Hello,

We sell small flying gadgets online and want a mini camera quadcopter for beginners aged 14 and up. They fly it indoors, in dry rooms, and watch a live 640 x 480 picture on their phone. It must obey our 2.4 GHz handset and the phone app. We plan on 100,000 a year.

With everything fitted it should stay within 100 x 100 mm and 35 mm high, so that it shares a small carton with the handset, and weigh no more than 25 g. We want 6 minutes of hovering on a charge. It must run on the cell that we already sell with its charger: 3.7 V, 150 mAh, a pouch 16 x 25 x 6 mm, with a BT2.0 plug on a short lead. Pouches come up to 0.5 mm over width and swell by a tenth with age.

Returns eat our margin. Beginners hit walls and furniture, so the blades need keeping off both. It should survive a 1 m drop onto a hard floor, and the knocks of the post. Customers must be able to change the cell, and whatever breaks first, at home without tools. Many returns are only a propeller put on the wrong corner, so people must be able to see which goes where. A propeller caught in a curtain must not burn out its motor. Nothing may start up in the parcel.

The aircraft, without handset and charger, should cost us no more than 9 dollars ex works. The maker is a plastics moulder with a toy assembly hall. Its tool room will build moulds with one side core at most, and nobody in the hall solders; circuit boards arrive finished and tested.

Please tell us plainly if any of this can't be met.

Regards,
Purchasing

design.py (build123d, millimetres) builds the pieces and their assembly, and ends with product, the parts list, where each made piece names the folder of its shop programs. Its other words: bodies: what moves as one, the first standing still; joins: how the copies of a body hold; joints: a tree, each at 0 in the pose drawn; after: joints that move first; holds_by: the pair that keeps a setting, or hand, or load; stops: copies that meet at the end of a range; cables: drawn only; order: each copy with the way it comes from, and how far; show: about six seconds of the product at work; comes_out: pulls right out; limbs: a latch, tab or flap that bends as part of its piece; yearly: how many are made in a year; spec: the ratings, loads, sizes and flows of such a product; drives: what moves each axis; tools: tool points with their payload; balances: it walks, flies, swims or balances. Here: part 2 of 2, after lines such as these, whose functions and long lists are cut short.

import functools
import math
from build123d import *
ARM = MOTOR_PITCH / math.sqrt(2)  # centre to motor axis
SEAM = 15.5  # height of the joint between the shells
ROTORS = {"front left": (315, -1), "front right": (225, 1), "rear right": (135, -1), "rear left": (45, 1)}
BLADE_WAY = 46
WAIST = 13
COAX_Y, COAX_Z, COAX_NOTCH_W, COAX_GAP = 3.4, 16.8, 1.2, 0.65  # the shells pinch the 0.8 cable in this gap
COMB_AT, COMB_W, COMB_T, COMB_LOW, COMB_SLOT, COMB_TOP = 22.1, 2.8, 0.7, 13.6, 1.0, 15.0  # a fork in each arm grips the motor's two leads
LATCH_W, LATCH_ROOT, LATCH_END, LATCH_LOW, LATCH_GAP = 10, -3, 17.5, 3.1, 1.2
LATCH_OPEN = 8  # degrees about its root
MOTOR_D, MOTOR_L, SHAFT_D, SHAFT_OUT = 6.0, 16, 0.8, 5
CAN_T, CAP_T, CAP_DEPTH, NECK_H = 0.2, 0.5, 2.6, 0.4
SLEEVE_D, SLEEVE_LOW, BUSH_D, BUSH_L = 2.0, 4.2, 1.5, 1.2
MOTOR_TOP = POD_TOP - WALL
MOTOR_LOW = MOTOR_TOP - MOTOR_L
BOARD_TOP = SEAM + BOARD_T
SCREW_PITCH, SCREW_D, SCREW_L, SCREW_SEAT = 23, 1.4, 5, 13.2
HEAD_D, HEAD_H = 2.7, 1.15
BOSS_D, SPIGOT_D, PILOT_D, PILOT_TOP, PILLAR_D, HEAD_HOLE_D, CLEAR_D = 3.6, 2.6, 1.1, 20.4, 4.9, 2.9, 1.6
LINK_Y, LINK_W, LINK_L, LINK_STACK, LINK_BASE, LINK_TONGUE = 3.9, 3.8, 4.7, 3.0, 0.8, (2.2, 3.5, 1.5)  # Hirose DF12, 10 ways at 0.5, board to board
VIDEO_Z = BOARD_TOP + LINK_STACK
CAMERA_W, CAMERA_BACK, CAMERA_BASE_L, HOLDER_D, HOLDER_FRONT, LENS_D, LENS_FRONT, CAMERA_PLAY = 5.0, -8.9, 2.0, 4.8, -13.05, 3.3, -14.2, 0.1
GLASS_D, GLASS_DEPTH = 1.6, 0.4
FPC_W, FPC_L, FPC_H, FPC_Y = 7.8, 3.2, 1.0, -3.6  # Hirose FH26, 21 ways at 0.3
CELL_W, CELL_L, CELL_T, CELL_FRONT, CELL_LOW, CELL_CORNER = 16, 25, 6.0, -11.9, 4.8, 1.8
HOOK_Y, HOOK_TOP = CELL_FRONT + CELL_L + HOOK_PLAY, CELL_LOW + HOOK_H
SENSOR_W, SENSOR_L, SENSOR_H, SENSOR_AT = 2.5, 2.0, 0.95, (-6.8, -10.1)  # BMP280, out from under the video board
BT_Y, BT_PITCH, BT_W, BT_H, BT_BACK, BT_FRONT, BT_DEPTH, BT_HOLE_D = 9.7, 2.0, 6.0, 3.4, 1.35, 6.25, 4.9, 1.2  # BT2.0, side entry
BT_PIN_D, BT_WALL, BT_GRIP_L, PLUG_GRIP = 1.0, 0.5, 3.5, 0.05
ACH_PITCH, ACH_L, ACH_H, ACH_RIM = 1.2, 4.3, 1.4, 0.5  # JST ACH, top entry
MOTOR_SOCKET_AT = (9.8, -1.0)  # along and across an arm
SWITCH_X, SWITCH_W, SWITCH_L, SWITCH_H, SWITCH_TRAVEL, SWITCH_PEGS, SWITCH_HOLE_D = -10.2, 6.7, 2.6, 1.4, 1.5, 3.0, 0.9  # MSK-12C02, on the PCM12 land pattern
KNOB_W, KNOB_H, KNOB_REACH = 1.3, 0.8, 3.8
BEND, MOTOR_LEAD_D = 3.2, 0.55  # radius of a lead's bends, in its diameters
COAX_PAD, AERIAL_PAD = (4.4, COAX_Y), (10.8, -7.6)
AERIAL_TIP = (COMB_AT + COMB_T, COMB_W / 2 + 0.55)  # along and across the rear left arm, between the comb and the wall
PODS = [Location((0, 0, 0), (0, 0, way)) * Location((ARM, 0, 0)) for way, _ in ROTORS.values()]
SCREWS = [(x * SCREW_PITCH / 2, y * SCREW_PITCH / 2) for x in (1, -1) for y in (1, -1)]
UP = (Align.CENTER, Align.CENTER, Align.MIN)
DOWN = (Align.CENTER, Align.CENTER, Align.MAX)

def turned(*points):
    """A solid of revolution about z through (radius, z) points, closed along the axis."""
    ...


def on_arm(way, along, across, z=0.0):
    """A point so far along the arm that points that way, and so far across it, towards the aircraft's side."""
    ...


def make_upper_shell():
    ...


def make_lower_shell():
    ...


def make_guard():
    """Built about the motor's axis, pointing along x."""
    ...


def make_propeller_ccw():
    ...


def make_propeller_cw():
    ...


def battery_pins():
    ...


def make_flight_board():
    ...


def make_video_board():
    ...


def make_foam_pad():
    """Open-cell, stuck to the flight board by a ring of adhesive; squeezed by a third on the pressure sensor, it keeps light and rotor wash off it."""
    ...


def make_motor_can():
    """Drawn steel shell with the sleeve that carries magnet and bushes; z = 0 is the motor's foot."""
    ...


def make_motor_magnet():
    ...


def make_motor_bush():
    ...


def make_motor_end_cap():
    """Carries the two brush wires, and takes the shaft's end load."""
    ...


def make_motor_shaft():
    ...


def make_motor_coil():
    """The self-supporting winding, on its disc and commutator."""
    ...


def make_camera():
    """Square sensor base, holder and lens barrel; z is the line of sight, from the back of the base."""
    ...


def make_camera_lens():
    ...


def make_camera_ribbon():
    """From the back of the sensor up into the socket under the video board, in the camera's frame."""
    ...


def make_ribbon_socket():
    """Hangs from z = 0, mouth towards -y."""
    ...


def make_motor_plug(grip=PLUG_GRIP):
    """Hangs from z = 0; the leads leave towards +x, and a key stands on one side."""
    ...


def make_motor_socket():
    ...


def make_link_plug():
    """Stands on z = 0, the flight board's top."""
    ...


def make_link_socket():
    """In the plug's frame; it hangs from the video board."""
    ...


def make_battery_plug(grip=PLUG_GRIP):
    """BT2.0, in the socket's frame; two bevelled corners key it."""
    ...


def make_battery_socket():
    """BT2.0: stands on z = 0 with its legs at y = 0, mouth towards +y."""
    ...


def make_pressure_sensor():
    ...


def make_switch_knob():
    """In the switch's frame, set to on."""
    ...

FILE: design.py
def make_switch():
    """Hangs from z = 0, on two pegs."""
    with BuildPart() as switch:
        Box(SWITCH_W, SWITCH_L, SWITCH_H, align=DOWN)
        with GridLocations(SWITCH_PEGS, 0, 2, 1):
            Cylinder(SWITCH_HOLE_D / 2 - 0.08, 0.5, align=UP)
        with Locations((0, 0.37, -0.27)):
            Box(KNOB_W + SWITCH_TRAVEL, SWITCH_L, KNOB_H + 0.06, align=(Align.CENTER, Align.MIN, Align.MAX), mode=Mode.SUBTRACT)
    return switch.part


def make_cell():
    """Foil pouch; its protection strip lies under the tape at the tail end."""
    with BuildPart() as cell:
        with BuildSketch():
            RectangleRounded(CELL_W, CELL_L, CELL_CORNER)
        extrude(amount=CELL_T)
        fillet(cell.edges().filter_by(Axis.Z, reverse=True), 0.8)
    return cell.part


def make_screw():
    with BuildPart() as screw:
        add(turned((0.15, -SCREW_L), (SCREW_D / 2, 1.1 - SCREW_L), (SCREW_D / 2, 0), (HEAD_D / 2, 0), (HEAD_D / 2, HEAD_H)))
        fillet(screw.edges().group_by(Axis.Z)[-1], 0.5)
        with BuildSketch(Plane.XY.offset(HEAD_H)):
            Rectangle(1.5, 0.35)
            Rectangle(0.35, 1.5)
        extrude(amount=-0.6, mode=Mode.SUBTRACT)
    return screw.part


# ---------------------------------------------------------------- wiring
def lead(d, finish, *corners):
    """A cable along straight runs, with an even bend at each corner."""
    spots = [Vector(corner) for corner in corners]
    ways = [(b - a).normalized() for a, b in zip(spots, spots[1:])]
    through = [(spots[0], ways[0])]
    for spot, before, after in zip(spots[1:], ways, ways[1:]):
        turn = math.radians(before.get_angle(after))
        run, middle = BEND * d * math.tan(turn / 2), (after - before).normalized() * BEND * d * (1 / math.cos(turn / 2) - 1)
        through += [(spot - before * run, before), (spot + middle, (before + after).normalized()), (spot + after * run, after)]
    through.append((spots[-1], ways[-1]))
    return {"d": d, "finish": finish, "through": [["airframe", [round(v, 3) for v in spot], [round(v, 3) for v in way]] for spot, way in through]}


def motor_leads(way, sense):
    """Out of the end cap, taut up the side of the can and through the comb, round the spigot and into the plug; plus (white or red) takes the way on the VSW pad."""
    d, (along, across) = MOTOR_LEAD_D, MOTOR_SOCKET_AT
    rise, low, high = ARM - (MOTOR_D + d) / 2 - 0.05, MOTOR_LOW - BEND * d - 0.1, SEAM - 0.8
    return [lead(d, colour + " plastic", *(on_arm(way, *spot) for spot in (
        (ARM + d, side * d / 2, MOTOR_LOW), (ARM + d, side * d / 2, low), (rise, side * d / 2, low), (rise, side * d / 2, high), (COMB_AT - COMB_T, side * d / 2, high),
        (SCREW_PITCH / math.sqrt(2), (side * d - SPIGOT_D) / 2 - 1.3 * d, high), (along + ACH_L / 2, across + side * ACH_PITCH / 2, high))))
        for side, colour in zip((-1, 1), ("white", "black") if sense > 0 else ("red", "blue"))]


def battery_leads():
    rear, plug = CELL_FRONT + CELL_L, BT_Y + BT_FRONT + BT_GRIP_L
    low, high = CELL_LOW + CELL_T / 2, BOARD_TOP + BT_H / 2
    return [lead(1.0, colour + " rubber", (x + 4.5, rear, low), (x + 4.5, plug + 4.2, low), (x, plug + 4.2, high), (x, plug, high)) for (x, _), colour in zip(battery_pins(), ("red", "black"))]


def antennas():
    """The video antenna trails from the left seam, its end bared; the receiver's wire stays inside the hull."""
    x, y = COAX_PAD
    bared = (23.2, 5.9, 13.4)
    return [lead(0.8, "grey plastic", (x, y, VIDEO_Z - 0.4), (x + 1.6, y, VIDEO_Z - 0.4), (x + 4.4, y, COAX_Z), (WAIST + 2, y, COAX_Z), (19.5, 5.2, 13.8), bared),
            lead(0.5, "white plastic", bared, (28.8, 7.2, 13), (36, 13.8, 14), (45, 23.4, 16)),
            lead(0.45, "white plastic", (*AERIAL_PAD, BOARD_TOP + 0.2), (10.6, -5, 17.9), (10.5, 5, 17.9), (14, 9.4, 17.3), on_arm(ROTORS["rear left"][0], *AERIAL_TIP, 17.3))]


if __name__ == "__main__":
    motors = [pod * Pos(0, 0, MOTOR_LOW) for pod in PODS]
    motor_sockets = [Location(on_arm(way, *MOTOR_SOCKET_AT, SEAM), (0, 0, way)) for way, _ in ROTORS.values()]
    link, battery_socket, switch = Pos(0, LINK_Y, BOARD_TOP), Pos(0, BT_Y, BOARD_TOP), Location((SWITCH_X, 0, SEAM), (0, 0, 90))
    camera = Location((0, CAMERA_BACK, SEAM), (90, 0, 0))
    guard, bush, screw = make_guard(), make_motor_bush(), make_screw()
    can, magnet, end_cap, shaft, coil = make_motor_can(), make_motor_magnet(), make_motor_end_cap(), make_motor_shaft(), make_motor_coil()
    socket, plug = make_motor_socket(), make_motor_plug()
    assembly = Compound(children=[
        Location() * make_upper_shell(),  # Upper shell-1
        Location() * make_lower_shell(),  # Lower shell-1
        *[pod * guard for pod in PODS],  # Guard
        *[Location(pod.position, (0, 0, BLADE_WAY)) * make_propeller_cw() for pod in PODS[0::2]],  # Propeller CW
        *[Location(pod.position, (0, 0, -BLADE_WAY)) * make_propeller_ccw() for pod in PODS[1::2]],  # Propeller CCW
        *[place * can for place in motors],  # Motor can
        *[place * magnet for place in motors],  # Motor magnet
        *[place * Pos(0, 0, z) * bush for z in (SLEEVE_LOW, MOTOR_L + NECK_H - BUSH_L) for place in motors],  # Motor bush
        *[place * end_cap for place in motors],  # Motor end cap
        *[place * shaft for place in motors],  # Motor shaft
        *[place * coil for place in motors],  # Motor coil
        Pos(0, 0, SEAM) * make_flight_board(),  # Flight board-1
        *[place * socket for place in motor_sockets],  # Motor socket
        *[place * plug for place in motor_sockets],  # Motor plug
        battery_socket * make_battery_socket(),  # Battery socket-1
        battery_socket * make_battery_plug(),  # Battery plug-1
        switch * make_switch(),  # Switch-1
        switch * make_switch_knob(),  # Switch knob-1
        Pos(*SENSOR_AT, BOARD_TOP) * make_pressure_sensor(),  # Pressure sensor-1
        Pos(*SENSOR_AT, BOARD_TOP) * make_foam_pad(),  # Foam pad-1
        Pos(0, 0, VIDEO_Z) * make_video_board(),  # Video board-1
        link * make_link_socket(),  # Link socket-1
        link * make_link_plug(),  # Link plug-1
        Pos(0, FPC_Y, VIDEO_Z) * make_ribbon_socket(),  # Ribbon socket-1
        camera * make_camera(),  # Camera-1
        camera * Pos(0, 0, CAMERA_BACK - LENS_FRONT - GLASS_DEPTH) * make_camera_lens(),  # Camera lens-1
        camera * make_camera_ribbon(),  # Camera ribbon-1
        Pos(0, CELL_FRONT + CELL_L / 2, CELL_LOW) * make_cell(),  # Cell-1
        *[Location((x, y, SCREW_SEAT), (180, 0, 0)) * screw for x, y in SCREWS],  # Screw
    ])

BLACK, RED = "#2b2b2d plastic", "#e0202c plastic"
MOTOR = "coreless DC motor 0616, 3.7 V 3 W, 0.8 shaft, with two leads"
CAMERA = "VGA camera module GC032A 640 x 480, 8-bit parallel, 2.8 V, with lens and ribbon"
SWITCH = "slide switch MSK-12C02 SPDT 50 mA, 2.5 mm knob, with detent"
PROPELLERS = dict(zip(ROTORS, ("Propeller CW-1", "Propeller CCW-1", "Propeller CW-2", "Propeller CCW-2")))
EACH = range(1, 5)
BELOW, ABOVE, BEHIND = [0, 0, -1], [0, 0, 1], [0, 1, 0]

product = {
    "name": "Camera nano quadcopter",
    "yearly": 100000,
    "pieces": {
        "Upper shell": {"folder": "upper_shell", "material": "PP", "finish": BLACK},
        "Lower shell": {"folder": "lower_shell", "material": "PP", "finish": BLACK},
        "Guard": {"folder": "guard", "material": "PA6", "finish": "#3a3a3c plastic"},
        "Propeller CW": {"folder": "propeller_cw", "material": "PA6", "finish": RED},
        "Propeller CCW": {"folder": "propeller_ccw", "material": "PA6", "finish": RED},
        "Flight board": {"folder": "flight_board", "material": "FR4", "finish": "green plastic"},
        "Video board": {"folder": "video_board", "material": "FR4", "finish": "blue plastic"},
        "Foam pad": {"folder": "foam_pad", "material": "foam", "finish": "dark grey foam"},  # open-cell PU
        "Motor can": {"bought": MOTOR, "material": "steel DC01", "finish": "chrome", "grams": 0.62},
        "Motor magnet": {"bought": MOTOR, "material": "neodymium magnet", "finish": "nickel", "grams": 0.86},
        "Motor bush": {"bought": MOTOR, "material": "sintered bronze", "finish": "brass", "grams": 0.01},
        "Motor end cap": {"bought": MOTOR, "material": "PA6", "finish": "black plastic", "grams": 0.05},
        "Motor shaft": {"bought": MOTOR, "material": "stainless steel 420", "finish": "steel", "grams": 0.08},
        "Motor coil": {"bought": MOTOR, "material": "copper", "finish": "copper", "grams": 0.36},  # wire fills 60% of it
        "Motor socket": {"bought": "JST ACH socket BM02B, 2 ways, 2 A", "material": "PA6", "finish": "white plastic", "grams": 0.02},
        "Motor plug": {"bought": "JST ACH plug ACHR-02, 2 ways, 2 A", "material": "PA6", "finish": "white plastic", "grams": 0.02},
        "Link socket": {"bought": "board-to-board socket Hirose DF12C(3.0)-10DS, 0.3 A a way", "material": "PA6", "finish": "white plastic", "grams": 0.05},
        "Link plug": {"bought": "board-to-board header Hirose DF12E(3.0)-10DP, 0.3 A a way", "material": "PA6", "finish": "white plastic", "grams": 0.05},
        "Battery socket": {"bought": "BT2.0 battery socket, right angle, 2 pins, 9 A", "material": "PA6", "finish": "white plastic", "grams": 0.2},
        "Battery plug": {"bought": "BT2.0 battery plug, 2 pins, 9 A", "material": "PA6", "finish": "white plastic", "grams": 0.2},
        "Ribbon socket": {"bought": "FPC socket Hirose FH26, 21 ways", "material": "PA6", "finish": "black plastic", "grams": 0.04},
        "Pressure sensor": {"bought": "pressure sensor BMP280, LGA-8", "material": "stainless steel 304", "finish": "steel", "grams": 0.01},
        "Switch": {"bought": SWITCH, "material": "stainless steel 304", "finish": "steel", "grams": 0.06},
        "Switch knob": {"bought": SWITCH, "material": "PA6", "finish": "black plastic", "grams": 0.01},
        "Camera": {"bought": CAMERA, "material": "PC", "finish": "#38383a plastic", "grams": 0.14},
        "Camera lens": {"bought": CAMERA, "material": "acrylic", "finish": "#0a0c14 plastic"},
        "Camera ribbon": {"bought": CAMERA, "material": "PET", "finish": "#c8801e plastic", "grams": 0.01},
        "Cell": {"bought": "LiPo pouch cell 601625, 3.7 V 150 mAh 30C, with protection circuit", "finish": "aluminium", "grams": 4.1},
        "Screw": {"bought": f"TAPPING {SCREW_D}x{SCREW_L}"},
    },
    "bodies": {
        "airframe": ["Upper shell-1"],
        **{f"{name} rotor": [f"Motor shaft-{k}", f"Motor coil-{k}", PROPELLERS[name]] for k, name in zip(EACH, ROTORS)},
        "knob": ["Switch knob-1"],
        "cell": ["Cell-1"],
    },
    "joins": [
        ["Lower shell-1", "Upper shell-1", "snap"],
        *[[f"Motor can-{k}", "Upper shell-1", "press"] for k in EACH],  # on four crush ribs, 0.2 to 0.3 tight; the cup's ribs steady the other end
        *[[PROPELLERS[name], f"Motor shaft-{k}", "press"] for k, name in zip(EACH, ROTORS)],
        *[[f"Guard-{k}", "Lower shell-1", "snap"] for k in EACH],  # two barbs under the tab; pinched together, they let go
        *[[f"Motor socket-{k}", "Flight board-1", "solder"] for k in EACH],
        *[[f"Motor plug-{k}", f"Motor socket-{k}", "press"] for k in EACH],  # the plugs latch in their sockets, and come out for repair
        ["Battery socket-1", "Flight board-1", "solder"],
        ["Battery plug-1", "Battery socket-1", "press"],  # held by its sprung contacts, and pulled by hand
        ["Switch-1", "Flight board-1", "solder"],
        ["Link socket-1", "Video board-1", "solder"],
        ["Link plug-1", "Flight board-1", "solder"],
        ["Link plug-1", "Link socket-1", "press"],  # on its sprung contacts
        ["Ribbon socket-1", "Video board-1", "solder"],
        ["Camera ribbon-1", "Ribbon socket-1", "press"],  # the socket's flip lock clamps the ribbon
        ["Video board-1", "Upper shell-1", "press"],  # and shut in between the posts' shoulders and the link plug
        ["Camera-1", "Upper shell-1", "press"],  # between two crush ribs
        ["Camera lens-1", "Camera-1", "glue"],
        ["Pressure sensor-1", "Flight board-1", "solder"],
        ["Foam pad-1", "Flight board-1", "glue"],
    ],
    "joints": [
        *[{"name": name, "type": "hinge", "on": "airframe", "moves": f"{name} rotor", "at": [*tuple(pod.position)[:2], MOTOR_TOP], "axis": [0, 0, 1]} for name, pod in zip(ROTORS, PODS)],
        {"name": "power", "type": "slide", "on": "airframe", "moves": "knob", "at": [SWITCH_X, 0, SEAM - SWITCH_H / 2], "axis": [0, 1, 0], "range": [-SWITCH_TRAVEL, 0], "holds_by": ["Switch-1", "Switch knob-1"]},
        {"name": "cell change", "type": "slide", "on": "airframe", "moves": "cell", "at": [0, CELL_FRONT, CELL_LOW + CELL_T / 2], "axis": BEHIND, "range": [0, CELL_L + 2], "comes_out": True,
         "after": {"cell latch": LATCH_OPEN}, "holds_by": ["Lower shell-1", "Cell-1"]},
    ],
    "limbs": [{"name": "cell latch", "of": "Lower shell-1", "box": [[-LATCH_W / 2 - 0.3, LATCH_ROOT + LATCH_GAP / 2, LATCH_LOW - 0.5], [LATCH_W / 2 + 0.3, LATCH_END + 0.5, HOOK_TOP + 0.5]],
               "at": [0, LATCH_ROOT + LATCH_GAP / 2, (LATCH_LOW + CELL_LOW) / 2], "axis": [-1, 0, 0], "range": [0, LATCH_OPEN]}],
    "stops": [
        *[{"joint": "power", "at": end, "between": ["Switch knob-1", "Switch-1"]} for end in (-SWITCH_TRAVEL, 0)],
        {"joint": "cell change", "at": 0, "between": ["Cell-1", "Lower shell-1"]},
    ],
    # Direct drive, 0.56 mN m an ampere, 1.6 ohm, 48,000 rpm at rated torque. With its propeller a motor takes 0.5 A at 29,000 rpm in hover (5.5 g of thrust).
    # On full throttle it takes 0.89 A at 38,800 rpm (9.8 g) with 3.7 V at its leads; a half-used cell of 0.25 ohm sags to 3.0 V and gives 33,000 rpm (7.2 g).
    # The peak is the 1 A that the processor allows: it ramps each start, and cuts a blocked rotor (2.3 A, 1.3 mN m) within 50 ms
    "drives": [{"joint": name, "by": [f"Motor can-{k}", f"Motor shaft-{k}"], "rated": 0.0003, "peak": 0.00055, "speed": 48000 * 6, "brake": False} for k, name in zip(EACH, ROTORS)],
    "tools": [{"on": "Camera-1", "at": [0, LENS_FRONT, SEAM], "payload_kg": 0}],
    "balances": True,
    # Rails
    #   BAT   3.7 V (4.2 full), cell -> 26 AWG pair -> BT2.0 plug (9 A) -> flight board J1; 2.2 A in hover, 3.2 A on full throttle, 4.2 A at most
    #   VSW   BAT behind the high-side MOSFET Q5 (20 A), which the slide switch turns on; switched off, it cuts motors and logic alike; 2.9 V at the least
    #   +3V0  U5 on the flight board, 40 mA: processor, receiver, gyroscope, pressure sensor
    #   VSW   over four ways of the link plug to the video board, 120 mA (0.45 W) in all; its processor runs on 2.7 to 5.5 V, by a converter of its own
    #   +2V8  U2 on the video board, 40 mA: camera, flash and the processor's ports, so that all share one level
    # Loads and inputs
    #   four motors, 1 A each at most: low-side MOSFETs Q1 to Q4 (5.7 A) with flyback diodes, over a 30 AWG pair and an ACH plug (2 A) each; no brakes, no encoders
    #     clockwise, J2 and J4: red (plus) in way 2 on VSW, blue in way 1 on the drain; anticlockwise, J3 and J5: white (plus) in way 1 on VSW, black in way 2 on the drain
    #   their common return, the shunt R15, to an input of U1: 1 A more than the four duties should draw means a blocked rotor, and U1 pulls all gates low
    #   gyroscope U2 and pressure sensor U3: I2C on the flight board; four LEDs on its arms
    #   camera: its own ribbon to J2 of the video board; the video leaves as 30 JPEG frames a second (6 Mbit/s) by the coaxial antenna
    #   stop button, on the handset or phone: arrives by the wire antenna and U4, or by the link plug; the processor U1 then pulls all four gates low
    "cables": [*(cable for way, sense in ROTORS.values() for cable in motor_leads(way, sense)), *battery_leads(), *antennas()],
    "order": [
        {"put": ["Upper shell-1"]},
        *[{"put": [f"Motor can-{k}", f"Motor magnet-{k}", f"Motor bush-{k}", f"Motor bush-{k + 4}", f"Motor end cap-{k}", f"Motor shaft-{k}", f"Motor coil-{k}"], "from": BELOW, "travel": 20} for k in EACH],
        {"group": "video", "steps": [
            {"put": ["Video board-1"]},
            {"put": ["Link socket-1", "Ribbon socket-1"], "from": BELOW, "travel": 5},
            {"put": ["Camera-1", "Camera lens-1", "Camera ribbon-1"], "from": [0, -1, 0], "travel": 8}]},
        {"put": ["@video"], "from": BELOW, "travel": 15},  # one gripper holds the board, the other the camera
        {"group": "flight", "steps": [
            {"put": ["Flight board-1"]},
            {"put": [f"Motor socket-{k}" for k in EACH], "from": BELOW, "travel": 5},
            {"put": ["Switch-1", "Switch knob-1"], "from": BELOW, "travel": 5},
            {"put": ["Pressure sensor-1"], "from": ABOVE, "travel": 8},
            {"put": ["Battery socket-1", "Link plug-1"], "from": ABOVE, "travel": 8},
            {"put": ["Foam pad-1"], "from": ABOVE, "travel": 8}]},
        {"put": ["@flight"], "from": BELOW, "travel": 16},  # the spigots lead the link plug into its socket
        {"put": [f"Motor plug-{k}" for k in EACH], "from": BELOW, "travel": 10},  # each pair of leads goes into its comb and round its spigot first
        {"put": ["Lower shell-1"], "from": BELOW, "travel": 15},
        {"put": [f"Screw-{k}" for k in EACH], "from": BELOW, "travel": 20},
        {"put": [f"Guard-{k}" for k in EACH], "from": ABOVE, "travel": 16},
        {"put": list(PROPELLERS.values()), "from": ABOVE, "travel": 8},
        {"put": ["Cell-1"], "from": BEHIND, "travel": 40},
        {"put": ["Battery plug-1"], "from": BEHIND, "travel": 15},
    ],
    "show": [
        {"move": {"power": -SWITCH_TRAVEL}, "seconds": 0.3},
        {"move": {"power": 0}, "seconds": 0.3},
        {"light": True, "seconds": 0.4},
        {"move": {name: sense * 360 for name, (_, sense) in ROTORS.items()}, "seconds": 1.2},  # arming
        {"move": {name: sense * 2520 for name, (_, sense) in ROTORS.items()}, "seconds": 2, "steady": True},  # hover
        {"move": {name: sense * (4320 + 720 * sense) for name, (_, sense) in ROTORS.items()}, "seconds": 2, "steady": True},  # yaw: one diagonal runs faster
    ],
    "spec": {"size": [90, 90, None], "grams": 20, "volts": 3.7, "watts": 5.6, "run_hours": 0.1},
}
